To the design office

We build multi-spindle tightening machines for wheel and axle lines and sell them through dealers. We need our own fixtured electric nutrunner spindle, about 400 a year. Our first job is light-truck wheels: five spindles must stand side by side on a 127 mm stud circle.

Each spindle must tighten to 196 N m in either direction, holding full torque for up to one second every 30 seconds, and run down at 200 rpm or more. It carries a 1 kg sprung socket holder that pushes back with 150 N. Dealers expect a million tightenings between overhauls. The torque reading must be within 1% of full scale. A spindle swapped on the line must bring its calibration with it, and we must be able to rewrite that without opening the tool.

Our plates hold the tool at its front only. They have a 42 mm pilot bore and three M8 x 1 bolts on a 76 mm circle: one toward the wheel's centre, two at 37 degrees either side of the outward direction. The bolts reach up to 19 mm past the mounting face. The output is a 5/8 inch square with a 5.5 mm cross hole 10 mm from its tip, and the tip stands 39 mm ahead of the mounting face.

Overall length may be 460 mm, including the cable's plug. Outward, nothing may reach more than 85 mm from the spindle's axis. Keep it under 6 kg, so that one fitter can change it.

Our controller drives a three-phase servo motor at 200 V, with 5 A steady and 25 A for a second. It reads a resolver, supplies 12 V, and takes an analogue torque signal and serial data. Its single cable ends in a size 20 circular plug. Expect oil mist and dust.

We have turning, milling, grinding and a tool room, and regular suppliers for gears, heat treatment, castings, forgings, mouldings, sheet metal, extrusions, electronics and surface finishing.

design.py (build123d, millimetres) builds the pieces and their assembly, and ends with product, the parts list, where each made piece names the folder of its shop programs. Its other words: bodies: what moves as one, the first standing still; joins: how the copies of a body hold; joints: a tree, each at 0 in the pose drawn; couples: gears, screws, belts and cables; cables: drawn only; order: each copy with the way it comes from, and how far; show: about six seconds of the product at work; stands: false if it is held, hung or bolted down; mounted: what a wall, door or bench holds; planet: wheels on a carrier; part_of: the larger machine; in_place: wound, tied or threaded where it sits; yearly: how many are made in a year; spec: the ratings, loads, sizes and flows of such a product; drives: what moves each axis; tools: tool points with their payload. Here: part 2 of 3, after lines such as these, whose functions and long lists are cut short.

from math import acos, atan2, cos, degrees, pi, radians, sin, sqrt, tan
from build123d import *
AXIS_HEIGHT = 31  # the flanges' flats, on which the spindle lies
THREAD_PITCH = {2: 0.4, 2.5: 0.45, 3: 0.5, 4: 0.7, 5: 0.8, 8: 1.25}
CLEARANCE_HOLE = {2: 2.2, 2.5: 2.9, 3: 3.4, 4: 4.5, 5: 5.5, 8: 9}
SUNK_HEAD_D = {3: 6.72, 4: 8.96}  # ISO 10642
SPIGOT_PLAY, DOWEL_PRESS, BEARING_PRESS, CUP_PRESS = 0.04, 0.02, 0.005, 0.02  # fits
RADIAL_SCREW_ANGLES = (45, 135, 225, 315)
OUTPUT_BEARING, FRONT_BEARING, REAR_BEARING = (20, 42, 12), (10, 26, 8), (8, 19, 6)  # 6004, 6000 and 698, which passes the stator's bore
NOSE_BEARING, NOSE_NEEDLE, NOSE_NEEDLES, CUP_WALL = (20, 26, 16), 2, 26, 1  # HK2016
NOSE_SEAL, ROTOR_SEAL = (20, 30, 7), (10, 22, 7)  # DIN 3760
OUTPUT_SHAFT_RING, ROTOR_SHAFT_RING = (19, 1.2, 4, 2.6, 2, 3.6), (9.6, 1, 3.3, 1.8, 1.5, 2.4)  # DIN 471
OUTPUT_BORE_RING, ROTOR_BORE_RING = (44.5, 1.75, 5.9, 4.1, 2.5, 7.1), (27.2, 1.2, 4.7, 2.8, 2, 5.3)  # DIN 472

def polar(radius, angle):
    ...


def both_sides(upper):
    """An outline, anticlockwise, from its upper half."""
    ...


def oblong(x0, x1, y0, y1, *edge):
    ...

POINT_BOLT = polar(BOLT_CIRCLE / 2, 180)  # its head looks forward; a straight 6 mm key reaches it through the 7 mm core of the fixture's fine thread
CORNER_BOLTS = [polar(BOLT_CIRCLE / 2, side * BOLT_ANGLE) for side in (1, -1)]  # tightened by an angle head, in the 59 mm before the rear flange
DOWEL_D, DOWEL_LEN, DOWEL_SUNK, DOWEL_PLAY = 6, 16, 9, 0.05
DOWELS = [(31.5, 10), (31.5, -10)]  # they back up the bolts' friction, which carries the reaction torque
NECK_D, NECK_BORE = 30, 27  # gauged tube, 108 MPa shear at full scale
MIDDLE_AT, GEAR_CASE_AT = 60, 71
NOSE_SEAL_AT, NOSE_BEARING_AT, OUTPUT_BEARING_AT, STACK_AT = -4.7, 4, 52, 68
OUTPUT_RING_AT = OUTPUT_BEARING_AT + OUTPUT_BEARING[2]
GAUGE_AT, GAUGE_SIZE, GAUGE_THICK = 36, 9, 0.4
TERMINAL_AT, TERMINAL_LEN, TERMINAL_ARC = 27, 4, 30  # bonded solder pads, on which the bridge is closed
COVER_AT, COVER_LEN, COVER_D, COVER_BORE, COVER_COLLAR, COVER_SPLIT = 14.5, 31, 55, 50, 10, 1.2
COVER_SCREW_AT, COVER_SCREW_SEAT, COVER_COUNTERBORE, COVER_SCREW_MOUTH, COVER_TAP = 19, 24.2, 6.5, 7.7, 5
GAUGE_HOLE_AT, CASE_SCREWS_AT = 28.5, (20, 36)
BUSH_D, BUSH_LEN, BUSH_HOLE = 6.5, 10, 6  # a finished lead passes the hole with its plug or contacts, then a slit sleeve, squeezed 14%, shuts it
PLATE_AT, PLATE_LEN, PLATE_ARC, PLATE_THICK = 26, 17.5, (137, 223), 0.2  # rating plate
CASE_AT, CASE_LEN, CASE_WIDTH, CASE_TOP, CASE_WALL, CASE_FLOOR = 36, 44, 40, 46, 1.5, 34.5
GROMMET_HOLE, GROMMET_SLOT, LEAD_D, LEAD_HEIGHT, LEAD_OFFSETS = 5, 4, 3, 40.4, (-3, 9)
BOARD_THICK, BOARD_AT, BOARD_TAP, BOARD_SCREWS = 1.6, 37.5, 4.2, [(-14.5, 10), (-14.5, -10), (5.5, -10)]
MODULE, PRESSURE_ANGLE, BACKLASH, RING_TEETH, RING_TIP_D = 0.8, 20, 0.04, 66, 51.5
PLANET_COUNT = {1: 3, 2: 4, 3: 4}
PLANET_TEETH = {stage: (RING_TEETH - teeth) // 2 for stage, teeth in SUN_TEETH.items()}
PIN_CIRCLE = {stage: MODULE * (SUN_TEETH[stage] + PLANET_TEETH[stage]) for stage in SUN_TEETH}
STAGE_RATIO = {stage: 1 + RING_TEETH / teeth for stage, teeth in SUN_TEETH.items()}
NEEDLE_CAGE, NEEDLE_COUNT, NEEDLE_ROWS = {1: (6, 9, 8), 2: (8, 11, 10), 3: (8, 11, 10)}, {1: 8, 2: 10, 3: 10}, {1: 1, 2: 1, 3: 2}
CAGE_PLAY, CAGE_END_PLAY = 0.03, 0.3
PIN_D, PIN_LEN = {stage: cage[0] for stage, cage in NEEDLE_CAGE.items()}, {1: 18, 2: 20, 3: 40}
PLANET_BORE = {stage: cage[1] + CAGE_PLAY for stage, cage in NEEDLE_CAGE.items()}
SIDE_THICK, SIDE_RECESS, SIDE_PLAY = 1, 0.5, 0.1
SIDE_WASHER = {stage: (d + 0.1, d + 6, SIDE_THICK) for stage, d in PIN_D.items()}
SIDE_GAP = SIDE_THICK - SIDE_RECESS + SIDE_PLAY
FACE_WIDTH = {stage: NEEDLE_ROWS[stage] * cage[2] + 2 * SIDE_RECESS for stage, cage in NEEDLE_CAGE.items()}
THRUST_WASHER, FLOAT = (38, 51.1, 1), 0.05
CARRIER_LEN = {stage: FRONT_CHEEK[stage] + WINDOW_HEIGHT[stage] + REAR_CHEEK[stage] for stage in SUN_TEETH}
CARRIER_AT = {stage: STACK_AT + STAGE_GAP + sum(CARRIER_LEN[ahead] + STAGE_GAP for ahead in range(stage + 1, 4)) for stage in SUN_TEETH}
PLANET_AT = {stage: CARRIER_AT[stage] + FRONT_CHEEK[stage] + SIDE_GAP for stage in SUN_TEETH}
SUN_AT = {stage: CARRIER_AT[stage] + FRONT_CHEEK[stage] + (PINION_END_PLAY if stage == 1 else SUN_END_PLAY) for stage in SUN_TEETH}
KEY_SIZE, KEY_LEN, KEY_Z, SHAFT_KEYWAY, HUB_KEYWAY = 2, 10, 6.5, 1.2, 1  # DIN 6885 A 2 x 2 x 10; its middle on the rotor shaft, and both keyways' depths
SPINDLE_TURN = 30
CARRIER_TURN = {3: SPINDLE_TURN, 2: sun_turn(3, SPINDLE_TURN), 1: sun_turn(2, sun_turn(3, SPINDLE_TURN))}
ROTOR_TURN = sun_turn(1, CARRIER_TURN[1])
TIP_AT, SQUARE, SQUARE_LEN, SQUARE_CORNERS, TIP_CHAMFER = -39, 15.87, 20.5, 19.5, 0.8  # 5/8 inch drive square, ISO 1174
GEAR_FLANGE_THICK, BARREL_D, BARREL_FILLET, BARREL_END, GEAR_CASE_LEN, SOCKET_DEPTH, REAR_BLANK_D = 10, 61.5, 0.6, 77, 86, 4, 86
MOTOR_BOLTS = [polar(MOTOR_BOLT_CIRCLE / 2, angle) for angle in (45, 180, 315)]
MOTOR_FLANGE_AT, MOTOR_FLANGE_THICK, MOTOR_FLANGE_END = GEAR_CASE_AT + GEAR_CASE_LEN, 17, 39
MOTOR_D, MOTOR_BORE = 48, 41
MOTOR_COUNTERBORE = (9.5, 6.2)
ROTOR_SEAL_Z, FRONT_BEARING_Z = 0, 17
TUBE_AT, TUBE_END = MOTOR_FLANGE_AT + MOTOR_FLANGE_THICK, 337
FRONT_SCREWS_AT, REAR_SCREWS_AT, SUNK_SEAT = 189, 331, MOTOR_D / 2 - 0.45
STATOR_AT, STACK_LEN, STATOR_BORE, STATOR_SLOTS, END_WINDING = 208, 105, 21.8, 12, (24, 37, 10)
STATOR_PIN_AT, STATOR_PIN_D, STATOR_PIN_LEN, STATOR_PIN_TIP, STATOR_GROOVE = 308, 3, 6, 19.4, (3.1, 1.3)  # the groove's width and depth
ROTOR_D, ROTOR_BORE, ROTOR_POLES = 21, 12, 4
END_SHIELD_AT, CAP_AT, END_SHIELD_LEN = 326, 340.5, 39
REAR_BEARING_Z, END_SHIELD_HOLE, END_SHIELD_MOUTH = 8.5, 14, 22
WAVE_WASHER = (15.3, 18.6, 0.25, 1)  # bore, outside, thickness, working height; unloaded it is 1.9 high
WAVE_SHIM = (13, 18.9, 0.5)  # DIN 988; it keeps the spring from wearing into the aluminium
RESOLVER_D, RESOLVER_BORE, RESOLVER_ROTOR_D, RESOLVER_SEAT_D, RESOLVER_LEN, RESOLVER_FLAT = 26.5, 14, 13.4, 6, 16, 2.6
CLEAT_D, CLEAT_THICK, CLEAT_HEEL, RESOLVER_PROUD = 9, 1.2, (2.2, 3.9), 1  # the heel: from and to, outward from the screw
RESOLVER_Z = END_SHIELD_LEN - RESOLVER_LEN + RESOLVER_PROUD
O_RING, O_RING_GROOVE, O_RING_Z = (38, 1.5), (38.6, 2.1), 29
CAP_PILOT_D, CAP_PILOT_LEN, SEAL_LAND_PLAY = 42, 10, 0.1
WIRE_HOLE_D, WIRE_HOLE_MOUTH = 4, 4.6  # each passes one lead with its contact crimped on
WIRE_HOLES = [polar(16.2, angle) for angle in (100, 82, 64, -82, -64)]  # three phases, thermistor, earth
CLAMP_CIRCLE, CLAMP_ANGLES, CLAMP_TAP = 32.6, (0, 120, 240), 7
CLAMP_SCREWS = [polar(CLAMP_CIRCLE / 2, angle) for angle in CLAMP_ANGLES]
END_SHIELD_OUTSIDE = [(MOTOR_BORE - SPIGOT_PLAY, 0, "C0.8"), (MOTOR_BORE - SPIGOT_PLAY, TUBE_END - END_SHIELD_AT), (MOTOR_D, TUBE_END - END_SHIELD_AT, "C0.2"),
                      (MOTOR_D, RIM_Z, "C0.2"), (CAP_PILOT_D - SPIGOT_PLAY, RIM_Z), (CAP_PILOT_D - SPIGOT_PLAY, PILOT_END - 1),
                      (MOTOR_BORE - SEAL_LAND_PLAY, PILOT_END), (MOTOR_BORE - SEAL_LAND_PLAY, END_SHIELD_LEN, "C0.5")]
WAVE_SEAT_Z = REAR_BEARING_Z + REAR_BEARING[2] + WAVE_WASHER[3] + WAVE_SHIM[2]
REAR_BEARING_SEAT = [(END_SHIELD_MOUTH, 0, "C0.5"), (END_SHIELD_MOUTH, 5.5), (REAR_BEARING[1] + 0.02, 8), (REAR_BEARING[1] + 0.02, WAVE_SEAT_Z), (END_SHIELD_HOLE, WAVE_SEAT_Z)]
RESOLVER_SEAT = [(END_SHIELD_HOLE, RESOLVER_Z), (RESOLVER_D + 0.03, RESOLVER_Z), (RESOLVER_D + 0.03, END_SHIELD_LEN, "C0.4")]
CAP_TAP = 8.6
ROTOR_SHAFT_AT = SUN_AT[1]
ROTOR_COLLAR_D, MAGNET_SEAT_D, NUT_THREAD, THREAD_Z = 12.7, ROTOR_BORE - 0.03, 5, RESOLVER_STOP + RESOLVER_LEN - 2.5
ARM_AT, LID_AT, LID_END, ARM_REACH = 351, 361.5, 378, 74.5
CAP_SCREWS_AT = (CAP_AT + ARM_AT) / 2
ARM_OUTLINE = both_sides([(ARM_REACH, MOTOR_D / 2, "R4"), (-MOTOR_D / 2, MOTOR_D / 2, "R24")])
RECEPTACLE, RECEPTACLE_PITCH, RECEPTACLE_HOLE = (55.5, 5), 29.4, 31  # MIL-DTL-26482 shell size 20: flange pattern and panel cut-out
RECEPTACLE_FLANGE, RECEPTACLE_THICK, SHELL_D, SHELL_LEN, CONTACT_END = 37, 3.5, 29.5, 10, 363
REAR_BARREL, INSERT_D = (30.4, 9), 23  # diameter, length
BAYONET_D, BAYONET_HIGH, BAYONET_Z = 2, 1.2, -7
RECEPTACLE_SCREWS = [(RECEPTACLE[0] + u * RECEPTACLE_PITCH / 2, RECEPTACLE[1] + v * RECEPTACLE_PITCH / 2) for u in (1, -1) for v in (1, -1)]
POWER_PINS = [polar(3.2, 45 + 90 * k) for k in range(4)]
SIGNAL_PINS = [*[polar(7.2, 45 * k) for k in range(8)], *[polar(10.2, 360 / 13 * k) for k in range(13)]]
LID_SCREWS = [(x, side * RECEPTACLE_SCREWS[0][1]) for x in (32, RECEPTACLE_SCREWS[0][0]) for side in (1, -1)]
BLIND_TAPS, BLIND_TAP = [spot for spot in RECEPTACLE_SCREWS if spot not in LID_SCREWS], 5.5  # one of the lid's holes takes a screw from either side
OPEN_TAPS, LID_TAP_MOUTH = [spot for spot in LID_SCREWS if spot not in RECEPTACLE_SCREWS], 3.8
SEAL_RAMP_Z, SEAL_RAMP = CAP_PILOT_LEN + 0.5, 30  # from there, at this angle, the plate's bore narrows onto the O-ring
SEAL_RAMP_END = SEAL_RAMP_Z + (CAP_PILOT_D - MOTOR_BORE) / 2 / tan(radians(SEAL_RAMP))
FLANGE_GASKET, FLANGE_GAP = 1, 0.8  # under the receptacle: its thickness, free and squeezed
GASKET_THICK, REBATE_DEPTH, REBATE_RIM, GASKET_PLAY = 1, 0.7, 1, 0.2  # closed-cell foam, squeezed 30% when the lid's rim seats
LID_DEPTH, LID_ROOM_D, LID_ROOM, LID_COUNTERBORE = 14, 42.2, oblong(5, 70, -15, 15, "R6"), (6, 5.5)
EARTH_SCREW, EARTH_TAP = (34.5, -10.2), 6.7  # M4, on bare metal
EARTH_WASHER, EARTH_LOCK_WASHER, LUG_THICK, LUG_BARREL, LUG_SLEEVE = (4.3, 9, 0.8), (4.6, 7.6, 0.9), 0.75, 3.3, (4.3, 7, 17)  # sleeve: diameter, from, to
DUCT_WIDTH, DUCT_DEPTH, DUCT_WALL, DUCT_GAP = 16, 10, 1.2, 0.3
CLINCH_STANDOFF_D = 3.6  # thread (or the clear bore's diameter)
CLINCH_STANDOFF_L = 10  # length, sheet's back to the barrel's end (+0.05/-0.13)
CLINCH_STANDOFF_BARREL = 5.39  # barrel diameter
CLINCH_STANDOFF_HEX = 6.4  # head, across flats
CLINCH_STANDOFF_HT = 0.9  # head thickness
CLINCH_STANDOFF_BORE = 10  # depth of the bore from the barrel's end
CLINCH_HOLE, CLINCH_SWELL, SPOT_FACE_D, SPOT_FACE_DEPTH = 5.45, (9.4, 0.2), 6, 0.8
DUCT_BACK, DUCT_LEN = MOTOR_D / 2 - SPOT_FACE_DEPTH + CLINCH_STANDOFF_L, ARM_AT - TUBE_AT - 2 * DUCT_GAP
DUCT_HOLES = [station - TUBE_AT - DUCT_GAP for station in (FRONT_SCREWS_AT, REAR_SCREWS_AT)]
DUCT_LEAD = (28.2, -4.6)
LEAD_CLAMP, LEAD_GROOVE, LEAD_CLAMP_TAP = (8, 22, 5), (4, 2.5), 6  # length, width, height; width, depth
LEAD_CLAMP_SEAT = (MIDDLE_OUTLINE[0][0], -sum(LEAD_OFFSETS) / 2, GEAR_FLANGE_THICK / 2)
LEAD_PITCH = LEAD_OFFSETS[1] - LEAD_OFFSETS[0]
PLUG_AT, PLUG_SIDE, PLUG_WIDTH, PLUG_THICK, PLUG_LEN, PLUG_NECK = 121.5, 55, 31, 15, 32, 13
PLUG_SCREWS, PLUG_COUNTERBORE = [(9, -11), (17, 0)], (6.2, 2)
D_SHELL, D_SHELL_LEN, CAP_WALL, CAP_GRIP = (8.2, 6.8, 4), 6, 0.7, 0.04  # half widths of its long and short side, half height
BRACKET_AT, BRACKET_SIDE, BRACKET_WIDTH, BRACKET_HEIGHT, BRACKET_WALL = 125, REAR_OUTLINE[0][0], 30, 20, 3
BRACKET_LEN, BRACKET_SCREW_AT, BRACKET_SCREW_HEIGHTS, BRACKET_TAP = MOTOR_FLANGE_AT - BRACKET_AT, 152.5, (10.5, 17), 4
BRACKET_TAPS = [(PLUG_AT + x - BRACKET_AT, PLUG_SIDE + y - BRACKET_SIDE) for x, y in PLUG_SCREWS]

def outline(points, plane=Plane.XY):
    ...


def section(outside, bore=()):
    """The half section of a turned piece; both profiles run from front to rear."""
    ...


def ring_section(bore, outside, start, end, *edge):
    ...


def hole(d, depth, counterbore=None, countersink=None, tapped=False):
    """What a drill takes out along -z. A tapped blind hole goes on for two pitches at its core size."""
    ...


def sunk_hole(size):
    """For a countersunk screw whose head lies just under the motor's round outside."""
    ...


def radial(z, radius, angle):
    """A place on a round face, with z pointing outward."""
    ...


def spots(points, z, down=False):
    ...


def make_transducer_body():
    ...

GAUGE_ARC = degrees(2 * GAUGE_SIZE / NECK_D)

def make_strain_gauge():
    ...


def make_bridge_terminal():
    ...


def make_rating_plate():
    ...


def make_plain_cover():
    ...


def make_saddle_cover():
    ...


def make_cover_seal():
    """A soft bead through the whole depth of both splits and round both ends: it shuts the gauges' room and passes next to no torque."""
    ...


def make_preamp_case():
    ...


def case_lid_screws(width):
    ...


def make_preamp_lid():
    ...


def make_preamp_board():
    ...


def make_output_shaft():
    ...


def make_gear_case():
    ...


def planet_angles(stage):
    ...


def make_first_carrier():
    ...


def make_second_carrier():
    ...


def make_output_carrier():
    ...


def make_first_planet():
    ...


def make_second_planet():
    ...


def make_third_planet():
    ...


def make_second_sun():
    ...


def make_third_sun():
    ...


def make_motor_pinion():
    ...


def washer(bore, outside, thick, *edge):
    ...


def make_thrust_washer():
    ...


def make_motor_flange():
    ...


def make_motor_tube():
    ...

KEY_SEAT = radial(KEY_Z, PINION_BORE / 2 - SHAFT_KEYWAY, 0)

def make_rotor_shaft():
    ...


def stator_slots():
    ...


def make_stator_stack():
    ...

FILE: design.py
def make_stator_winding():
    """The coils and their potting as one body"""
    bore, outside, length = END_WINDING
    with BuildPart() as winding:
        extrude(stator_slots(), STACK_LEN)
        revolve(section([(outside, -length, "R2"), (outside, 0)], [(bore, -length, "R2"), (bore, 0)]), axis=Axis.Z)
        revolve(section([(outside, STACK_LEN), (outside, STACK_LEN + length, "R1")], [(bore, STACK_LEN), (bore, STACK_LEN + length, "R1")]), axis=Axis.Z)
    return winding.part


def make_magnet_rotor():
    with BuildPart() as rotor:
        revolve(ring_section(ROTOR_BORE, ROTOR_D, 0, STACK_LEN, "C0.15"), axis=Axis.Z)
        with Locations((0, 0, 1)):
            with PolarLocations(ROTOR_D / 2, ROTOR_POLES):
                Box(0.6, 1, STACK_LEN - 2, align=(Align.CENTER, Align.CENTER, Align.MIN), mode=Mode.SUBTRACT)  # between the poles
    return rotor.part


def make_bearing_carrier():
    with BuildPart() as shield:
        revolve(section(END_SHIELD_OUTSIDE, REAR_BEARING_SEAT + RESOLVER_SEAT), axis=Axis.Z)
        revolve(ring_section(O_RING_GROOVE[0], MOTOR_D, O_RING_Z, O_RING_Z + O_RING_GROOVE[1]), axis=Axis.Z, mode=Mode.SUBTRACT)
        with Locations(*spots(WIRE_HOLES, END_SHIELD_LEN), *spots(WIRE_HOLES, 0, down=True)):
            add(hole(WIRE_HOLE_D, END_SHIELD_LEN, countersink=WIRE_HOLE_MOUTH), mode=Mode.SUBTRACT)
        with Locations(*spots(CLAMP_SCREWS, END_SHIELD_LEN)):
            add(hole(3, CLAMP_TAP, tapped=True), mode=Mode.SUBTRACT)
        with Locations(*[radial(REAR_SCREWS_AT - END_SHIELD_AT, MOTOR_BORE / 2, angle) for angle in (0, *RADIAL_SCREW_ANGLES)]):
            add(hole(3, MOTOR_BORE / 4), mode=Mode.SUBTRACT)
        with Locations(*[radial(CAP_SCREWS_AT - END_SHIELD_AT, CAP_PILOT_D / 2, angle) for angle in RADIAL_SCREW_ANGLES]):
            add(hole(4, CAP_TAP, tapped=True), mode=Mode.SUBTRACT)
    return shield.part


def make_resolver_stator():
    return washer(RESOLVER_BORE, RESOLVER_D, RESOLVER_LEN, "C0.3")


def make_resolver_rotor():
    """The flat in its bore keys it to the shaft."""
    with BuildPart() as rotor:
        add(washer(RESOLVER_SEAT_D, RESOLVER_ROTOR_D, RESOLVER_LEN, "C0.2"))
        with Locations((RESOLVER_FLAT + 0.02, 0, 1)):
            Box(1, RESOLVER_SEAT_D, RESOLVER_LEN - 2, align=(Align.MIN, Align.CENTER, Align.MIN))
    return rotor.part


def make_clamp_washer():
    """A servo cleat: its toe, toward -x, lies on z = 0."""
    with BuildPart() as cleat:
        add(washer(3.2, CLEAT_D, CLEAT_THICK))
        with BuildSketch():
            Circle(CLEAT_D / 2)
            add(outline(oblong(*CLEAT_HEEL, -CLEAT_D, CLEAT_D)), mode=Mode.INTERSECT)
        extrude(amount=-RESOLVER_PROUD)
        split(bisect_by=Plane.YZ.offset(CLEAT_HEEL[1]), keep=Keep.BOTTOM)
    return cleat.part


# ---------------------------------------------------------------- rear cap and wiring

def make_connector_plate():
    thick = LID_AT - CAP_AT
    with BuildPart() as plate:
        extrude(outline(ARM_OUTLINE, Plane.XY.offset(ARM_AT - CAP_AT)), LID_AT - ARM_AT, dir=(0, 0, 1))
        chamfer(plate.edges().group_by(Axis.Z)[-1], 0.3)
        Cylinder(MOTOR_D / 2, ARM_AT - CAP_AT, rotation=(0, 0, 90), align=(Align.CENTER, Align.CENTER, Align.MIN))
        revolve(section([(CAP_PILOT_D + 1, 0), (CAP_PILOT_D, 0.5), (CAP_PILOT_D, SEAL_RAMP_Z), (MOTOR_BORE, SEAL_RAMP_END), (MOTOR_BORE, thick)]), axis=Axis.Z, mode=Mode.SUBTRACT)
        for d, points in ((RECEPTACLE_HOLE, [RECEPTACLE]), (BUSH_HOLE, [DUCT_LEAD]), (3, LID_SCREWS)):
            with Locations(*spots(points, thick)):
                add(hole(d, LID_AT - ARM_AT), mode=Mode.SUBTRACT)
        with Locations(*spots([EARTH_SCREW], thick)):
            add(hole(4, EARTH_TAP, tapped=True), mode=Mode.SUBTRACT)
        with Locations(*spots(BLIND_TAPS, ARM_AT - CAP_AT, down=True)):
            add(hole(3, BLIND_TAP, tapped=True), mode=Mode.SUBTRACT)
        with Locations(*spots(OPEN_TAPS, ARM_AT - CAP_AT, down=True)):
            add(hole(3, 1, countersink=LID_TAP_MOUTH), mode=Mode.SUBTRACT)
        with Locations(*[radial(CAP_SCREWS_AT - CAP_AT, MOTOR_D / 2, angle) for angle in RADIAL_SCREW_ANGLES]):
            add(sunk_hole(4), mode=Mode.SUBTRACT)
    return plate.part


def inside_arm(inset):
    return both_sides([(ARM_REACH - inset, MOTOR_D / 2 - inset, f"R{max(4 - inset, 3.2)}"), (inset - MOTOR_D / 2, MOTOR_D / 2 - inset, f"R{MOTOR_D / 2 - inset}")])


def lid_room(round_d):
    with BuildSketch() as room:
        Circle(round_d / 2)
        add(outline(LID_ROOM))
        with Locations(RECEPTACLE):
            Circle(RECEPTACLE_HOLE / 2)
    return room.sketch


def make_lid_gasket():
    """The bearing carrier's end and the lid's screws locate it."""
    with BuildPart() as gasket:
        with BuildSketch():
            add(outline(inside_arm(REBATE_RIM + GASKET_PLAY)))
            add(lid_room(MOTOR_BORE + 2 * GASKET_PLAY), mode=Mode.SUBTRACT)
            with Locations(*LID_SCREWS):
                Circle(CLEARANCE_HOLE[3] / 2, mode=Mode.SUBTRACT)
        extrude(amount=GASKET_THICK)
    return gasket.part


def make_rear_lid():
    with BuildPart() as lid:
        extrude(outline(ARM_OUTLINE), LID_END - LID_AT, dir=(0, 0, 1))
        chamfer(lid.edges().group_by(Axis.Z)[0], 0.3)
        chamfer(lid.edges().group_by(Axis.Z)[-1], 0.4)
        extrude(lid_room(LID_ROOM_D), LID_DEPTH, dir=(0, 0, 1), mode=Mode.SUBTRACT)
        extrude(outline(inside_arm(REBATE_RIM)), REBATE_DEPTH, dir=(0, 0, 1), mode=Mode.SUBTRACT)
        with Locations(*spots(LID_SCREWS, LID_END - LID_AT)):
            add(hole(CLEARANCE_HOLE[3], LID_END - LID_AT, counterbore=LID_COUNTERBORE), mode=Mode.SUBTRACT)
    return lid.part


def duct_blank():
    """Its back lies on x = 0 and its legs point to +x."""
    with BuildPart() as duct:
        Box(DUCT_DEPTH, DUCT_WIDTH, DUCT_LEN, align=(Align.MIN, Align.CENTER, Align.MIN))
        with Locations((DUCT_WALL, 0, 0)):
            Box(DUCT_DEPTH, DUCT_WIDTH - 2 * DUCT_WALL, DUCT_LEN, align=(Align.MIN, Align.CENTER, Align.MIN), mode=Mode.SUBTRACT)
        with Locations(*[radial(z, 0, 180) for z in DUCT_HOLES]):
            add(hole(CLINCH_HOLE, DUCT_WALL), mode=Mode.SUBTRACT)
    return duct.part


def make_wire_duct():
    """As it is once the spacers' heads have been pressed flush: the metal that they displace fills their grooves and swells the back's inside."""
    with BuildPart() as duct:
        add(duct_blank())
        with BuildSketch(*[Plane(radial(z, 0, 0)) for z in DUCT_HOLES]):
            RegularPolygon(CLINCH_STANDOFF_HEX / 2, 6, major_radius=False)
        extrude(amount=CLINCH_STANDOFF_HT, mode=Mode.SUBTRACT)
        with Locations(*[radial(z, 0, 0) for z in DUCT_HOLES]):
            add(Pos(0, 0, CLINCH_STANDOFF_HT) * washer(CLINCH_STANDOFF_BARREL - 0.4, CLINCH_SWELL[0], DUCT_WALL - CLINCH_STANDOFF_HT))
            add(Pos(0, 0, DUCT_WALL) * washer(CLINCH_STANDOFF_BARREL - DOWEL_PRESS, *CLINCH_SWELL))
    return duct.part


def make_lead_clamp():
    with BuildPart() as clamp:
        Box(*LEAD_CLAMP, align=(Align.CENTER, Align.CENTER, Align.MIN))
        with GridLocations(0, LEAD_PITCH, 1, 2):
            Box(LEAD_CLAMP[0], *LEAD_GROOVE, align=(Align.CENTER, Align.CENTER, Align.MIN), mode=Mode.SUBTRACT)
        with Locations((0, 0, LEAD_CLAMP[2])):
            add(hole(CLEARANCE_HOLE[3], LEAD_CLAMP[2]), mode=Mode.SUBTRACT)
    return clamp.part


def make_plug_bracket():
    with BuildPart() as bracket:
        Box(BRACKET_LEN, BRACKET_WIDTH, BRACKET_WALL, align=Align.MIN)
        Box(BRACKET_LEN, BRACKET_WALL, BRACKET_HEIGHT, align=Align.MIN)
        with Locations(*[Pos(BRACKET_SCREW_AT - BRACKET_AT, 0, height) * Rot(90, 0, 0) for height in BRACKET_SCREW_HEIGHTS]):
            add(hole(CLEARANCE_HOLE[3], BRACKET_WALL), mode=Mode.SUBTRACT)
        with Locations(*spots(BRACKET_TAPS, BRACKET_WALL)):
            add(hole(3, BRACKET_WALL), mode=Mode.SUBTRACT)
    return bracket.part


def receptacle_flange(z):
    with BuildSketch(Plane.XY.offset(z)) as flange:
        RectangleRounded(RECEPTACLE_FLANGE, RECEPTACLE_FLANGE, 3.8)
        with GridLocations(RECEPTACLE_PITCH, RECEPTACLE_PITCH, 2, 2):
            Circle(1.6, mode=Mode.SUBTRACT)
    return flange.sketch


def make_receptacle_gasket():
    with BuildPart() as gasket:
        extrude(receptacle_flange(0), -FLANGE_GASKET)
        Cylinder(REAR_BARREL[0] / 2 + 0.1, 2 * FLANGE_GASKET, mode=Mode.SUBTRACT)
    return gasket.part


def make_receptacle_shell():
    """z = 0 is the plate's face; the mouth looks to -z."""
    mouth, (barrel, barrel_end) = -RECEPTACLE_THICK - SHELL_LEN, REAR_BARREL
    with BuildPart() as shell:
        extrude(receptacle_flange(-RECEPTACLE_THICK), RECEPTACLE_THICK - FLANGE_GAP)
        revolve(section([(SHELL_D, mouth, "C0.4"), (SHELL_D, mouth + 3), (SHELL_D - 1.2, mouth + 3), (SHELL_D - 1.2, mouth + 5), (barrel, mouth + 5), (barrel, barrel_end, "C0.5")]), axis=Axis.Z)
        with Locations(*[radial(BAYONET_Z, barrel / 2, angle) for angle in (0, 120, 240)]):
            Cylinder(BAYONET_D / 2, 2 * BAYONET_HIGH)
        revolve(ring_section(0, SHELL_D - 3.2, mouth, -2), axis=Axis.Z, mode=Mode.SUBTRACT)
        with Locations((SHELL_D / 2 - 1.8, 0, mouth + 1)):
            Box(2, 2.4, -mouth - 2, align=(Align.CENTER, Align.CENTER, Align.MIN))  # key
        revolve(ring_section(0, INSERT_D, -2, barrel_end), axis=Axis.Z, mode=Mode.SUBTRACT)
    return shell.part


def make_receptacle_insert():
    """Each crimp barrel lies in a cavity of its own, to its end."""
    with BuildPart() as insert:
        revolve(ring_section(0, INSERT_D, -2, CONTACT_END - ARM_AT), axis=Axis.Z)
        add(make_receptacle_contacts(), mode=Mode.SUBTRACT)
    return insert.part


def contact_spots():
    with BuildSketch() as pins:
        with Locations(*POWER_PINS):
            Circle(0.9)
        with Locations(*SIGNAL_PINS):
            Circle(0.5)
    return pins.sketch


def make_receptacle_contacts():
    """The 25 pins and their crimp barrels."""
    with BuildPart() as contacts:
        revolve(ring_section(0, INSERT_D - 1, 0, 1), axis=Axis.Z)
        with BuildSketch(Plane.XY.offset(-7.5)):
            add(contact_spots())
        extrude(amount=7.5 + CONTACT_END - ARM_AT)
    return contacts.part


def d_shell(grown=0):
    long, short, high = (half + grown for half in D_SHELL)
    return outline([(x, y + PLUG_THICK / 2, f"R{2 + grown}") for x, y in ((long, high), (-long, high), (-short, -high), (short, -high))], Plane.YZ)


def make_calibration_plug():
    """It lies flat on z = 0; the D shell looks to -x."""
    side = PLUG_WIDTH / 2
    with BuildPart() as plug:
        extrude(outline([(0, side), (0, -side), (PLUG_LEN, -side, "R1"), (PLUG_LEN, PLUG_NECK - side, "R1"), (2, side)]), PLUG_THICK, dir=(0, 0, 1))
        chamfer(plug.edges().group_by(Axis.Z)[0] + plug.edges().group_by(Axis.Z)[-1], 0.8)
        extrude(d_shell(), D_SHELL_LEN, dir=(-1, 0, 0))
        with BuildSketch(Plane.YZ):
            with Locations(*[(2.77 * k / 2, PLUG_THICK / 2 + (-1.42 if k % 2 else 1.42)) for k in range(-4, 5)]):
                Circle(0.55)
        extrude(amount=-D_SHELL_LEN, mode=Mode.SUBTRACT)
        with Locations(*[Pos(0, y, PLUG_THICK / 2) * Rot(0, -90, 0) for y in (12.5, -12.5)]):
            add(hole(3.2, 5), mode=Mode.SUBTRACT)
        with Locations(*spots(PLUG_SCREWS, PLUG_THICK)):
            add(hole(3.2, PLUG_THICK, counterbore=PLUG_COUNTERBORE), mode=Mode.SUBTRACT)
    return plug.part

def make_plug_cap():
    with BuildPart() as cap:
        extrude(d_shell(CAP_WALL), D_SHELL_LEN + CAP_WALL, dir=(-1, 0, 0))
        extrude(d_shell(-CAP_GRIP), D_SHELL_LEN, dir=(-1, 0, 0), mode=Mode.SUBTRACT)
    return cap.part


def make_earth_lug():
    with BuildPart() as lug:
        with BuildSketch():
            Circle(4)
            Rectangle(LUG_SLEEVE[1] - 0.2, 0.85 * LUG_BARREL, align=(Align.MIN, Align.CENTER))
            Circle(EARTH_WASHER[0] / 2, mode=Mode.SUBTRACT)
        extrude(amount=LUG_THICK)
        with Locations(Pos(LUG_SLEEVE[1] - 0.8, 0, LUG_BARREL / 2) * Rot(0, 90, 0)):
            add(washer(LUG_BARREL - 2 * LUG_THICK, LUG_BARREL, 4.8))
    return lug.part


def make_lug_sleeve():
    d, start, end = LUG_SLEEVE
    with BuildPart() as sleeve:
        with Locations(Pos(start, 0, LUG_BARREL / 2) * Rot(0, 90, 0)):
            add(washer(LUG_BARREL + 0.06, d, end - start))
    return sleeve.part


def make_lock_washer():
    """Pressed flat."""
    with BuildPart() as ring:
        add(washer(*EARTH_LOCK_WASHER))
        Box(EARTH_LOCK_WASHER[1], 0.3, 2 * EARTH_LOCK_WASHER[2], align=(Align.MIN, Align.CENTER, Align.CENTER), mode=Mode.SUBTRACT)
    return ring.part


# ---------------------------------------------------------------- standard parts

def screw(size, length, head, key, key_depth):
    tip = THREAD_PITCH[size] * 0.6
    with BuildPart() as bolt:
        revolve(section([(size, -length, f"C{tip}"), *head]), axis=Axis.Z)
        with BuildSketch(Plane.XY.offset(head[-1][1])):
            RegularPolygon(key / 2, 6, major_radius=False)
        extrude(amount=-key_depth, mode=Mode.SUBTRACT)
    return bolt.part


def cap_screw(size, length):
    head, key = {2: (3.8, 1.5), 3: (5.5, 2.5), 4: (7, 3), 5: (8.5, 4), 8: (13, 6)}[size]
    return screw(size, length, [(size, 0), (head, 0), (head, size, f"C{size / 10}")], key, 0.55 * size)


def sunk_screw(size, length):
    return screw(size, length, [(size, (size - SUNK_HEAD_D[size]) / 2), (SUNK_HEAD_D[size], 0)], {3: 2, 4: 2.5}[size], 0.4 * size)


def button_screw(size, length):
    head, high, key = {2.5: (4.7, 1.4, 1.5), 3: (5.7, 1.65, 2)}[size]
    return screw(size, length, [(size, 0), (head, 0), (head, 0.2 * high), (0.8 * head, 0.7 * high), (0.45 * head, high)], key, 0.65 * high)


def make_resolver_nut():
    with BuildPart() as nut:
        with BuildSketch():
            RegularPolygon(4, 6, major_radius=False)
            Circle(NUT_THREAD / 2, mode=Mode.SUBTRACT)
        extrude(amount=4.7)
        revolve(ring_section(0, 9.3, 0, 4.7, "C0.6"), axis=Axis.Z, mode=Mode.INTERSECT)
        revolve(section([(7.5, 4.7), (7.5, 6.2, "C0.55")], [(NUT_THREAD, 4.7), (NUT_THREAD, 6.2)]), axis=Axis.Z)  # the collar with its nylon ring
    return nut.part


def ball_track(bore, outside, width, play=0):
    with BuildSketch(Plane.XZ) as track:
        with Locations(((bore + outside) / 4, width / 2)):
            Circle(0.13 * (outside - bore) + play)
    return track.sketch


def inner_ring(bore, outside, width):
    with BuildPart() as ring:
        revolve(ring_section(bore, bore + 0.32 * (outside - bore), 0, width, "C0.3"), axis=Axis.Z)
        revolve(ball_track(bore, outside, width, 0.02), axis=Axis.Z, mode=Mode.SUBTRACT)
    return ring.part


def outer_ring(bore, outside, width):
    """With its shields, and its balls as one ring"""
    gap, land = bore + 0.33 * (outside - bore), outside - 0.32 * (outside - bore)
    with BuildPart() as ring:
        revolve(section([(outside, 0, "C0.3"), (outside, width, "C0.3")], [(land, 0), (land, 0.3), (gap, 0.3), (gap, width - 0.3), (land, width - 0.3), (land, width)]), axis=Axis.Z)
        revolve(ball_track(bore, outside, width), axis=Axis.Z)
    return ring.part


def make_needle_cup():
    bore, outside, width = NOSE_BEARING
    with BuildPart() as cup:
        Cylinder(outside / 2, width)
        fillet(cup.edges().filter_by(GeomType.CIRCLE), 0.8 * CUP_WALL)
        Cylinder(outside / 2 - CUP_WALL, width - 2 * CUP_WALL, mode=Mode.SUBTRACT)
        Cylinder(bore / 2 + 0.2 * NOSE_NEEDLE, width, mode=Mode.SUBTRACT)  # the lips keep the cage in
    return Pos(0, 0, width / 2) * cup.part


def make_nose_needles():
    bore, _, width = NOSE_BEARING
    middle, room = (bore + NOSE_NEEDLE) / 2, width - 2 * CUP_WALL
    with BuildPart() as needles:
        Cylinder(middle + 0.25 * NOSE_NEEDLE, room - 0.2)  # the cage
        Cylinder(middle - 0.2 * NOSE_NEEDLE, room, mode=Mode.SUBTRACT)
        with PolarLocations(middle, NOSE_NEEDLES):
            Cylinder(NOSE_NEEDLE / 2 - 0.01, room - 0.4 * NOSE_NEEDLE - 0.6)
    return Pos(0, 0, width / 2) * needles.part


def needle_row(stage):
    """A needle roller and cage assembly, in one piece as it is handled."""
    bore, outside, width = NEEDLE_CAGE[stage]
    pitch, needle = (bore + PLANET_BORE[stage]) / 2, (outside - bore) / 2
    with BuildPart() as row:
        Cylinder((pitch + 0.7 * needle) / 2, width - CAGE_END_PLAY)
        Cylinder((pitch - 0.7 * needle) / 2, width, mode=Mode.SUBTRACT)
        with PolarLocations(pitch / 2, NEEDLE_COUNT[stage]):
            Cylinder(needle / 2, width - 3.2)
    return row.part


def lip_seal(bore, outside, width):
    """The air side lies on z = 0; the sprung lip is drawn as it sits on the shaft."""
    room = outside - bore
    case = [(0.93, 0), (1, 0.1), (1, 0.9), (0.93, 1), (0.78, 1), (0.78, 0.28)]
    lip = [(0.3, 0), (0.28, 0.28), (0, 0.72), (0.28, 0.95), (0.5, 0.95), (0.56, 0.66), (0.4, 0.42), (0.44, 0.28)]
    with BuildPart() as seal:
        revolve(section(*[[(bore + a * room, b * width) for a, b in side] for side in (case, lip)]), axis=Axis.Z)
    return seal.part


def shaft_ring(groove, thick, lug, width, eye, gap):
    inner, across = groove / 2, gap / 2 + eye
    with BuildPart() as ring:
        with BuildSketch():
            with Locations((0, 0.2 * width)):
                Circle(inner + 0.8 * width)
            Rectangle(gap + 4 * eye, inner + lug, align=(Align.CENTER, Align.MAX))
            Circle(inner + lug, mode=Mode.INTERSECT)
            Circle(inner, mode=Mode.SUBTRACT)
            Rectangle(gap, groove, align=(Align.CENTER, Align.MAX), mode=Mode.SUBTRACT)
            with Locations(*[(side * across, -sqrt((inner + lug - eye) ** 2 - across**2)) for side in (1, -1)]):
                Circle(eye / 2, mode=Mode.SUBTRACT)
        extrude(amount=thick)
    return ring.part


def bore_ring(groove, thick, lug, width, eye, gap):
    outer = groove / 2
    eyes = [polar(outer - lug + eye, -90 + side * degrees(atan2(gap / 2 + eye, outer - lug + eye))) for side in (1, -1)]
    with BuildPart() as ring:
        with BuildSketch():
            Circle(outer)
            with Locations((0, -0.2 * width)):
                Circle(outer - 0.8 * width, mode=Mode.SUBTRACT)
            with Locations(*eyes):
                Circle(eye)
                Circle(eye / 2, mode=Mode.SUBTRACT)
            Rectangle(gap, groove, align=(Align.CENTER, Align.MAX), mode=Mode.SUBTRACT)
        extrude(amount=thick)
    return ring.part


def make_wave_washer():
    bore, outside, thick, high = WAVE_WASHER
    rims = [Edge.make_spline([(*polar(d / 2, angle), (high - thick) / 2 * (1 + cos(radians(3 * angle)))) for angle in range(0, 360, 10)], periodic=True) for d in (bore, outside)]
    with BuildPart() as spring:
        extrude(Face.make_surface_from_curves(*rims), thick, dir=(0, 0, 1))
    return spring.part


def dowel(d, length):
    return washer(0, d, length, f"C{d / 12:.1f}")


def make_clinch_standoff_standoff():
    up = (Align.CENTER, Align.CENTER, Align.MIN)
    with BuildPart() as standoff:
        with BuildSketch():
            RegularPolygon(CLINCH_STANDOFF_HEX / 2, 6, major_radius=False)
        extrude(amount=CLINCH_STANDOFF_HT)
        Cylinder(CLINCH_STANDOFF_BARREL / 2 - 0.2, CLINCH_STANDOFF_HT + 0.35, align=up)  # the groove that the sheet's metal flows into
        with Locations((0, 0, CLINCH_STANDOFF_HT + 0.35)):
            Cylinder(CLINCH_STANDOFF_BARREL / 2, CLINCH_STANDOFF_L - CLINCH_STANDOFF_HT - 0.35, align=up)
        chamfer(standoff.edges().sort_by(Axis.Z)[-1], 0.2)
        with Locations((0, 0, CLINCH_STANDOFF_L)):
            Cylinder(CLINCH_STANDOFF_D / 2, 2 * CLINCH_STANDOFF_BORE, mode=Mode.SUBTRACT)
    return standoff.part


def make_pinion_key():
    with BuildPart() as key:
        with BuildSketch():
            SlotOverall(KEY_LEN, KEY_SIZE)
        extrude(amount=KEY_SIZE)
    return key.part


def o_ring(seat, cord):
    with BuildPart() as ring:
        Torus((seat + cord) / 2, cord / 2)
    return ring.part


def make_grommet():
    with BuildPart() as grommet:
        revolve(section([(8, -CASE_WALL - 1.5, "R0.6"), (8, -CASE_WALL), (GROMMET_HOLE, -CASE_WALL), (GROMMET_HOLE, 0), (8, 0), (8, 1.5, "R0.6")], [(LEAD_D, -CASE_WALL - 1.5), (LEAD_D, 1.5)]), axis=Axis.Z)
    return grommet.part


# ---------------------------------------------------------------- assembly

def at(station, turn=0):
    """The place of a piece that is built along the axis."""
    return Pos(station, 0, AXIS_HEIGHT) * Plane.YZ.location * Rot(0, 0, turn)


def on_axis(station, x=0, y=0):
    """A point of the product, from a station and a place across the axis."""
    return [station, x, AXIS_HEIGHT + y]


def planet_places(stage, station):
    return [at(station, CARRIER_TURN[stage] + angle) * Pos(PIN_CIRCLE[stage] / 2, 0) for angle in planet_angles(stage)]


def meshed_places(stage):
    """Each planet, turned on its pin until its teeth stand in the ring's gaps."""
    turns = [-(RING_TEETH * (CARRIER_TURN[stage] + angle) % 360) / PLANET_TEETH[stage] for angle in planet_angles(stage)]
    return [place * Rot(0, 0, turn) for place, turn in zip(planet_places(stage, PLANET_AT[stage]), turns)]


def side_washer_places(stage):
    return [place * Pos(0, 0, z) for place in planet_places(stage, PLANET_AT[stage]) for z in (-SIDE_GAP, FACE_WIDTH[stage] + SIDE_GAP - SIDE_THICK)]


def needle_places(stage):
    return [place * Pos(0, 0, NEEDLE_CAGE[stage][2] * (k + 0.5)) for place in planet_places(stage, PLANET_AT[stage] + SIDE_RECESS) for k in range(NEEDLE_ROWS[stage])]


def pin_places(stage):
    return planet_places(stage, CARRIER_AT[stage] + (CARRIER_LEN[stage] - PIN_LEN[stage]) / 2)


def each(places, piece):
    return [place * piece for place in places]


def screws_round(station, radius, angles=RADIAL_SCREW_ANGLES):
    return [at(0) * radial(station, radius, angle) for angle in angles]


def screws_on(station, points, from_front=False):
    return [at(0) * place for place in spots(points, station, from_front)]


BESIDE = Plane((CASE_AT, 0, AXIS_HEIGHT), x_dir=(1, 0, 0), z_dir=(0, 1, 0)).location
ON_FAR_EDGE = at(GEAR_CASE_AT) * Pos(*LEAD_CLAMP_SEAT) * Rot(0, 90, 0)
THRUST_WASHERS_AT = [STACK_AT + FLOAT, *[CARRIER_AT[stage] + CARRIER_LEN[stage] + FLOAT for stage in (3, 2, 1)]]
FRONT_BEARING_AT, REAR_BEARING_AT, RESOLVER_AT = MOTOR_FLANGE_AT + FRONT_BEARING_Z, END_SHIELD_AT + REAR_BEARING_Z, END_SHIELD_AT + RESOLVER_Z
RESOLVER_END, LUG_AT = RESOLVER_AT + RESOLVER_LEN, LID_AT + EARTH_WASHER[2]
ON_BRACKET = Pos(PLUG_AT, PLUG_SIDE, BRACKET_WALL)

if __name__ == "__main__":
    assembly = Compound(children=[
        at(0) * make_transducer_body(),  # Transducer body-1
        *each([at(GAUGE_AT - GAUGE_SIZE / 2, angle - GAUGE_ARC / 2) for angle in (90, 270)], make_strain_gauge()),  # Strain gauge
        at(TERMINAL_AT, -TERMINAL_ARC / 2) * make_bridge_terminal(),  # Bridge terminal-1
        at(COVER_AT, 180) * make_plain_cover(),  # Plain cover-1
        at(COVER_AT) * make_saddle_cover(),  # Saddle cover-1
        at(COVER_AT) * make_cover_seal(),  # Cover seal-1
        *each(screws_round(COVER_SCREW_AT, COVER_SCREW_SEAT), cap_screw(3, 6)),  # Cover screw
        at(PLATE_AT, PLATE_ARC[0]) * make_rating_plate(),  # Rating plate-1
        BESIDE * make_preamp_case(),  # Preamp case-1
        *each([BESIDE * Pos(station - CASE_AT, 0, CASE_FLOOR) for station in CASE_SCREWS_AT], button_screw(3, 8)),  # Case screw
        BESIDE * Pos(0, 0, BOARD_AT) * make_preamp_board(),  # Preamp board-1
        *each([BESIDE * place for place in spots(BOARD_SCREWS, BOARD_AT + BOARD_THICK)], cap_screw(2, 5)),  # Board screw
        *each([BESIDE * Pos(CASE_LEN / 2, y, LEAD_HEIGHT) * Rot(0, 90, 0) for y in LEAD_OFFSETS], make_grommet()),  # Grommet
        BESIDE * make_preamp_lid(),  # Preamp lid-1
        *each([BESIDE * place for place in case_lid_screws(CASE_WIDTH)], button_screw(2.5, 5)),  # Preamp lid screw
        at(TIP_AT, SPINDLE_TURN) * make_output_shaft(),  # Output shaft-1
        at(NOSE_SEAL_AT) * lip_seal(*NOSE_SEAL),  # Nose seal-1
        at(NOSE_BEARING_AT) * make_needle_cup(),  # Nose bearing cup-1
        at(NOSE_BEARING_AT) * make_nose_needles(),  # Nose bearing needles-1
        at(OUTPUT_BEARING_AT) * inner_ring(*OUTPUT_BEARING),  # Output bearing inner-1
        at(OUTPUT_BEARING_AT) * outer_ring(*OUTPUT_BEARING),  # Output bearing outer-1
        at(OUTPUT_BEARING_AT - OUTPUT_SHAFT_RING[1]) * shaft_ring(*OUTPUT_SHAFT_RING),  # Output shaft circlip-1
        at(OUTPUT_RING_AT) * bore_ring(*OUTPUT_BORE_RING),  # Output bore circlip-1
        at(GEAR_CASE_AT) * make_gear_case(),  # Gear case-1
        *each(screws_on(GEAR_CASE_AT - DOWEL_SUNK, DOWELS), dowel(DOWEL_D, DOWEL_LEN)),  # Reaction dowel
        *each(screws_on(GEAR_CASE_AT + GEAR_FLANGE_THICK, CORNER_BOLTS) + screws_on(MIDDLE_AT, [POINT_BOLT], True), cap_screw(8, 20)),  # Flange bolt
        *each([at(station) for station in THRUST_WASHERS_AT], make_thrust_washer()),  # Thrust washer
        at(CARRIER_AT[3], CARRIER_TURN[3]) * make_output_carrier(),  # Output carrier-1
        at(CARRIER_AT[2], CARRIER_TURN[2]) * make_second_carrier(),  # Second carrier-1
        at(CARRIER_AT[1], CARRIER_TURN[1]) * make_first_carrier(),  # First carrier-1
        at(SUN_AT[3], CARRIER_TURN[2]) * make_third_sun(),  # Third sun-1
        at(SUN_AT[2], CARRIER_TURN[1]) * make_second_sun(),  # Second sun-1
        at(SUN_AT[1], ROTOR_TURN) * make_motor_pinion(),  # Motor pinion-1
        *each(meshed_places(3), make_third_planet()),  # Third planet
        *each(meshed_places(2), make_second_planet()),  # Second planet
        *each(meshed_places(1), make_first_planet()),  # First planet
        *each(needle_places(3), needle_row(3)),  # Third needle row
        *each(needle_places(2), needle_row(2)),  # Second needle row
        *each(needle_places(1), needle_row(1)),  # First needle row
        *each(pin_places(3), dowel(PIN_D[3], PIN_LEN[3])),  # Third pin
        *each(pin_places(2), dowel(PIN_D[2], PIN_LEN[2])),  # Second pin
        *each(pin_places(1), dowel(PIN_D[1], PIN_LEN[1])),  # First pin
        *each(side_washer_places(2) + side_washer_places(3), washer(*SIDE_WASHER[3])),  # Side washer
        *each(side_washer_places(1), washer(*SIDE_WASHER[1])),  # First side washer
        at(MOTOR_FLANGE_AT) * make_motor_flange(),  # Motor flange-1
        *each(screws_on(TUBE_AT - MOTOR_COUNTERBORE[1], MOTOR_BOLTS), cap_screw(5, 16)),  # Motor bolt
        at(MOTOR_FLANGE_AT + ROTOR_SEAL_Z + ROTOR_SEAL[2]) * Rot(180, 0, 0) * lip_seal(*ROTOR_SEAL),  # Rotor seal-1
        at(ROTOR_SHAFT_AT, ROTOR_TURN) * make_rotor_shaft(),  # Rotor shaft-1
        at(ROTOR_SHAFT_AT, ROTOR_TURN) * KEY_SEAT * make_pinion_key(),  # Pinion key-1
        at(FRONT_BEARING_AT) * inner_ring(*FRONT_BEARING),  # Front bearing inner-1
        at(FRONT_BEARING_AT) * outer_ring(*FRONT_BEARING),  # Front bearing outer-1
        at(FRONT_BEARING_AT - ROTOR_SHAFT_RING[1]) * shaft_ring(*ROTOR_SHAFT_RING),  # Rotor shaft circlip-1
        at(FRONT_BEARING_AT + FRONT_BEARING[2]) * bore_ring(*ROTOR_BORE_RING),  # Rotor bore circlip-1
        at(STATOR_AT) * make_magnet_rotor(),  # Magnet rotor-1
        at(STATOR_AT) * make_stator_stack(),  # Stator stack-1
        at(STATOR_AT) * make_stator_winding(),  # Stator winding-1
        at(TUBE_AT) * make_motor_tube(),  # Motor tube-1
        at(0) * radial(STATOR_PIN_AT, STATOR_PIN_TIP, 0) * dowel(STATOR_PIN_D, STATOR_PIN_LEN),  # Stator pin-1
        *each(screws_round(FRONT_SCREWS_AT, SUNK_SEAT) + screws_round(CAP_SCREWS_AT, SUNK_SEAT), sunk_screw(4, 10)),  # Tube screw
        *each(screws_round(REAR_SCREWS_AT, SUNK_SEAT), sunk_screw(3, 10)),  # Carrier screw
        at(END_SHIELD_AT) * make_bearing_carrier(),  # Bearing carrier-1
        at(REAR_BEARING_AT) * inner_ring(*REAR_BEARING),  # Rear bearing inner-1
        at(REAR_BEARING_AT) * outer_ring(*REAR_BEARING),  # Rear bearing outer-1
        at(REAR_BEARING_AT + REAR_BEARING[2]) * make_wave_washer(),  # Wave washer-1
        at(END_SHIELD_AT + WAVE_SEAT_Z - WAVE_SHIM[2]) * washer(*WAVE_SHIM),  # Wave shim-1
        at(RESOLVER_AT) * make_resolver_stator(),  # Resolver stator-1
        at(RESOLVER_AT, ROTOR_TURN) * make_resolver_rotor(),  # Resolver rotor-1
        at(RESOLVER_END) * make_resolver_nut(),  # Resolver nut-1
        *each([at(RESOLVER_END, angle) * Pos(CLAMP_CIRCLE / 2, 0) for angle in CLAMP_ANGLES], make_clamp_washer()),  # Clamp washer
        *each(screws_on(RESOLVER_END + CLEAT_THICK, CLAMP_SCREWS), button_screw(3, 8)),  # Clamp screw
        at(END_SHIELD_AT + O_RING_Z + O_RING_GROOVE[1] / 2) * o_ring(O_RING_GROOVE[0], O_RING[1]),  # O-ring-1
        at(ARM_AT) * Pos(*RECEPTACLE) * make_receptacle_gasket(),  # Receptacle gasket-1
        at(CAP_AT) * make_connector_plate(),  # Connector plate-1
        at(ARM_AT) * Pos(*RECEPTACLE) * make_receptacle_shell(),  # Receptacle shell-1
        at(ARM_AT) * Pos(*RECEPTACLE) * make_receptacle_insert(),  # Receptacle insert-1
        at(ARM_AT) * Pos(*RECEPTACLE) * make_receptacle_contacts(),  # Receptacle contacts-1
        *each(screws_on(ARM_AT - RECEPTACLE_THICK, RECEPTACLE_SCREWS, True), cap_screw(3, 8)),  # Receptacle screw
        at(LID_AT) * Pos(*EARTH_SCREW) * washer(*EARTH_WASHER),  # Earth washer-1
        at(LUG_AT) * Pos(*EARTH_SCREW) * make_earth_lug(),  # Earth lug-1
        at(LUG_AT) * Pos(*EARTH_SCREW) * make_lug_sleeve(),  # Earth lug sleeve-1
        at(LUG_AT + LUG_THICK) * Pos(*EARTH_SCREW) * make_lock_washer(),  # Earth lock washer-1
        at(LUG_AT + LUG_THICK + EARTH_LOCK_WASHER[2]) * Pos(*EARTH_SCREW) * cap_screw(4, 8),  # Earth screw-1
        at(LID_AT) * make_lid_gasket(),  # Lid gasket-1
        at(LID_AT) * make_rear_lid(),  # Rear lid-1
        *each(screws_on(LID_END - LID_COUNTERBORE[1], LID_SCREWS), cap_screw(3, 16)),  # Lid screw
        at(TUBE_AT + DUCT_GAP) * Pos(DUCT_BACK, 0) * Rot(0, 0, 180) * make_wire_duct(),  # Wire duct-1
        *each([at(0) * radial(station, DUCT_BACK, 0) * Rot(180, 0, 0) for station in (FRONT_SCREWS_AT, REAR_SCREWS_AT)], make_clinch_standoff_standoff()),  # Duct spacer
        *each([at(0) * radial(station, DUCT_BACK, 0) for station in (FRONT_SCREWS_AT, REAR_SCREWS_AT)], button_screw(3, 20)),  # Duct screw
        ON_FAR_EDGE * make_lead_clamp(),  # Lead clamp-1
        ON_FAR_EDGE * Pos(0, 0, LEAD_CLAMP[2]) * button_screw(3, 10),  # Lead clamp screw-1
        *each([at(0) * radial(GAUGE_HOLE_AT, COVER_BORE / 2, 0), at(LID_AT - BUSH_LEN) * Pos(*DUCT_LEAD)], washer(LEAD_D, BUSH_D, BUSH_LEN)),  # Lead bush
        Pos(BRACKET_AT, BRACKET_SIDE, 0) * make_plug_bracket(),  # Plug bracket-1
        *each([Pos(BRACKET_SCREW_AT, BRACKET_SIDE + BRACKET_WALL, height) * Rot(-90, 0, 0) for height in BRACKET_SCREW_HEIGHTS], button_screw(3, 6)),  # Bracket screw
        ON_BRACKET * make_calibration_plug(),  # Calibration plug-1
        ON_BRACKET * make_plug_cap(),  # Plug cap-1
        *each([ON_BRACKET * place for place in spots(PLUG_SCREWS, PLUG_THICK - PLUG_COUNTERBORE[1])], button_screw(3, 16)),  # Plug screw
    ])


# ---------------------------------------------------------------- product

FRONT, REAR, FAR, NEAR, UP, DOWN = [-1, 0, 0], [1, 0, 0], [0, 1, 0], [0, -1, 0], [0, 0, 1], [0, 0, -1]
ORDINAL = {1: "First", 2: "Second", 3: "Third"}
CARRIER_COPY = {1: "First carrier-1", 2: "Second carrier-1", 3: "Output carrier-1"}
CARRIER_BODY = {1: "first carrier", 2: "second carrier", 3: "spindle"}
SUN_COPY = {1: "Motor pinion-1", 2: "Second sun-1", 3: "Third sun-1"}
SUN_BODY = {1: "rotor", 2: "first carrier", 3: "second carrier"}
PLANETS = [(stage, k) for stage, count in PLANET_COUNT.items() for k in range(1, count + 1)]
MOTOR_STEADY, MOTOR_PEAK, EFFICIENCY, RATIO = 0.8, 4.2, 0.87, STAGE_RATIO[1] * STAGE_RATIO[2] * STAGE_RATIO[3]
FULL_SCALE, MOTOR_RPM = 196, 13300


def copies(name, count, first=1):
    return [f"{name}-{k}" for k in range(first, first + count)]


def side_washers(stage, k):
    if stage == 1:
        return copies("First side washer", 2, 2 * k - 1)
    return copies("Side washer", 2, 2 * (PLANETS.index((stage, k)) - PLANET_COUNT[1]) + 1)


def needle_rows(stage, k):
    return copies(f"{ORDINAL[stage]} needle row", NEEDLE_ROWS[stage], NEEDLE_ROWS[stage] * (k - 1) + 1)


def carried(stage):
    return [CARRIER_COPY[stage], *copies(f"{ORDINAL[stage]} pin", PLANET_COUNT[stage]), *[name for k in range(PLANET_COUNT[stage]) for name in side_washers(stage, k + 1)]]


def put(names, way, travel):
    return {"put": [names] if isinstance(names, str) else names, "from": way, "travel": travel}


def put_round(names, travel):
    return [put(name, [0, *polar(1, angle)], travel) for name, angle in zip(names, RADIAL_SCREW_ANGLES)]


def stage_steps(stage):
    """Builds a carrier aside, each planet going in as one with its cages and washers, then slides it into the ring, with the thrust washer behind it."""
    name, steps = ORDINAL[stage], [{"put": [CARRIER_COPY[stage]]}]
    if stage < 3:
        steps.append(put(SUN_COPY[stage + 1], FRONT, 10))
    for k, angle in enumerate(planet_angles(stage), 1):
        outward = [0, *polar(1, CARRIER_TURN[stage] + angle)]
        front, rear = side_washers(stage, k)
        filling = [put(front, FRONT, 4), *[put(piece, REAR, 24) for piece in (*needle_rows(stage, k), rear)]]
        steps += [{"group": f"planet {stage}.{k}", "steps": [{"put": [f"{name} planet-{k}"]}, *filling]},
                  put(f"@planet {stage}.{k}", outward, 20), put(f"{name} pin-{k}", REAR, 44)]
    return [{"group": f"stage {stage}", "steps": steps}, put(f"@stage {stage}", REAR, 95), put(f"Thrust washer-{5 - stage}", REAR, 60)]


def cable(d, finish, route, bend):
    """route: the corners (station, x, y) of a lead, each rounded to the bend radius."""
    points, through = [Vector(on_axis(*corner)) for corner in route], []
    ways = [(b - a).normalized() for a, b in zip(points, points[1:])]
    for point, before, after in zip(points, ways[:1] + ways, ways + ways[-1:]):
        reach = bend * tan(radians(before.get_angle(after)) / 2)
        for spot, way in ((point - before * reach, before), (point + after * reach, after)):
            if not through or (spot - Vector(through[-1][1])).length > 0.5:
                through.append(["frame", list(spot), list(way)])
    return {"d": d, "finish": finish, "through": through}


def contact(pin):
    return RECEPTACLE[0] + pin[0], RECEPTACLE[1] + pin[1]


def to_contact(start, spot, pin, station):
    """Back along the axis from a spot, across the lid's hollow, and forward into a contact."""
    return [(start, *spot), (station, *spot), (station, *contact(pin)), (CONTACT_END, *contact(pin))]


def through_clamp(offset, station):
    """From a socket of the preamplifier, through its grommet and under the lead clamp."""
    clamped = LEAD_CLAMP_SEAT[0] + LEAD_GROOVE[1] / 2
    return [(SOCKET_AT, LEAD_HEIGHT, -offset), (MIDDLE_AT + 4, LEAD_HEIGHT, -offset), (GEAR_CASE_AT, clamped, -offset), (station, clamped, -offset)]


WINDING_END, SOCKET_AT = STATOR_AT + STACK_LEN + END_WINDING[2], CASE_AT + 15
PLUG_LEAD = (PLUG_SIDE - PLUG_WIDTH / 2 + PLUG_NECK / 2, BRACKET_WALL + PLUG_THICK / 2 - AXIS_HEIGHT)
LUG_MOUTH, LUG_WIRE_AT = EARTH_SCREW[0] + 11, LUG_AT + LUG_BARREL / 2
LUG_WIRES = [EARTH_SCREW[1] + side * 0.8 for side in (1, -1)]
ON_NECK = NECK_D / 2 + GAUGE_THICK

# The controller, in its own cabinet, holds the servo driver, the contactor and the stop button, which cuts the driver's supply.
# Rails, all through the receptacle:
#   motor: three phases, 200 V, 4 A steady and 21 A for a second, from the driver; three 0.75 mm2 ETFE leads on the thick pins
#   earth: the fourth thick pin, to its own screw in the connector plate, and from that lug on to the stator's stack, which is shrunk
#     into the tube, bare metal on metal; the receptacle's shell is moulded and needs none
#   resolver: 7 V at 10 kHz, 50 mA, from the driver; excitation, sine and cosine pairs to its resolver input
#   winding thermistor: 5 V, 1 mA; one pair to the driver's trip input
#   preamplifier: 12 V, 25 mA; eight cores through the duct: supply, torque and its reference, check, memory clock and data, screen
#   bridge: 5 V, 14 mA, from the preamplifier's regulator; closed and soldered on the terminal on the neck, so that no contact lies in an arm; four cores from there
#   calibration plug: memory clock, data and write enable, each behind a resistor and a clamp diode, ground and screen; it carries no supply
# There is no brake. Each screened pair or multi-core lead is one cable, drawn to one of the pins that its cores take
# The leads come finished: keyed JST SH plugs at the board (bridge 4 poles, calibration 5, controller 8), and crimped contacts that clip into the receptacle and can be drawn again. The plugs are not drawn
cables = [
    *[cable(1.6, f"{colour} plastic", to_contact(WINDING_END, spot, pin, station), 5.5)
      for colour, spot, pin, station in zip(("red", "white", "black"), WIRE_HOLES, POWER_PINS, (374.6, 373, 371.8))],
    cable(1.6, "green plastic", [(LUG_WIRE_AT, LUG_MOUTH, LUG_WIRES[0]), (LUG_WIRE_AT, 59, LUG_WIRES[0]), (369, 69, -4), (374.4, 66, 0), (374.4, *contact(POWER_PINS[3])), (CONTACT_END, *contact(POWER_PINS[3]))], 4.9),
    cable(1.6, "green plastic", [(WINDING_END, *WIRE_HOLES[4]), (374.4, *WIRE_HOLES[4]), (374.4, 14, -13.5), (374.4, 59, -13.5), (LUG_WIRE_AT, 59, LUG_WIRES[1]), (LUG_WIRE_AT, LUG_MOUTH, LUG_WIRES[1])], 4.9),
    *[cable(1.4, f"{colour} plastic", to_contact(RESOLVER_END, polar(10, angle), SIGNAL_PINS[pin], station), 4.3)
      for colour, angle, pin, station in (("yellow", 55, 13, 370.3), ("blue", 40, 14, 370.3), ("orange", -50, 17, 370.3))],
    cable(1.4, "grey plastic", [(WINDING_END, *WIRE_HOLES[3]), (372.3, *WIRE_HOLES[3]), (372.3, 12, -10), (372.3, *contact(SIGNAL_PINS[18])), (CONTACT_END, *contact(SIGNAL_PINS[18]))], 4.6),
    *[cable(1.2, "red plastic", [(GAUGE_AT, *polar(ON_NECK + 0.4, side * 78)), (GAUGE_AT - 2, *polar(ON_NECK + 1.6, side * 55)),
                                 (GAUGE_HOLE_AT + 2, *polar(ON_NECK + 1.6, side * 32)), (GAUGE_HOLE_AT + 1, *polar(ON_NECK + 0.4, side * 10))], 4) for side in (1, -1)],
    cable(1.6, "white plastic", [(GAUGE_HOLE_AT, ON_NECK, 0), (GAUGE_HOLE_AT, LEAD_HEIGHT, 0), (GAUGE_HOLE_AT + 5, LEAD_HEIGHT, 0)], 5),
    cable(LEAD_D, "black rubber", [*through_clamp(LEAD_OFFSETS[0], 85), (105, 34.8, DUCT_LEAD[1]), (MOTOR_FLANGE_AT + 5, 34.8, DUCT_LEAD[1]), (TUBE_AT - 1, *DUCT_LEAD),
                                   (373.2, *DUCT_LEAD), (373.2, *contact(SIGNAL_PINS[15])), (CONTACT_END, *contact(SIGNAL_PINS[15]))], 9.5),
    cable(LEAD_D, "black rubber", [*through_clamp(LEAD_OFFSETS[1], 100), (140, 38.5, -3.5), (PLUG_AT + PLUG_LEN + 14, 38.5, -3.5), (PLUG_AT + PLUG_LEN + 14, *PLUG_LEAD), (PLUG_AT + PLUG_LEN, *PLUG_LEAD)], 9.2),
]

ALLOY, CASE_STEEL, ALUMINIUM = "alloy steel 42CrMo4", "case-hardening steel 16MnCr5", "aluminium 6061-T6"
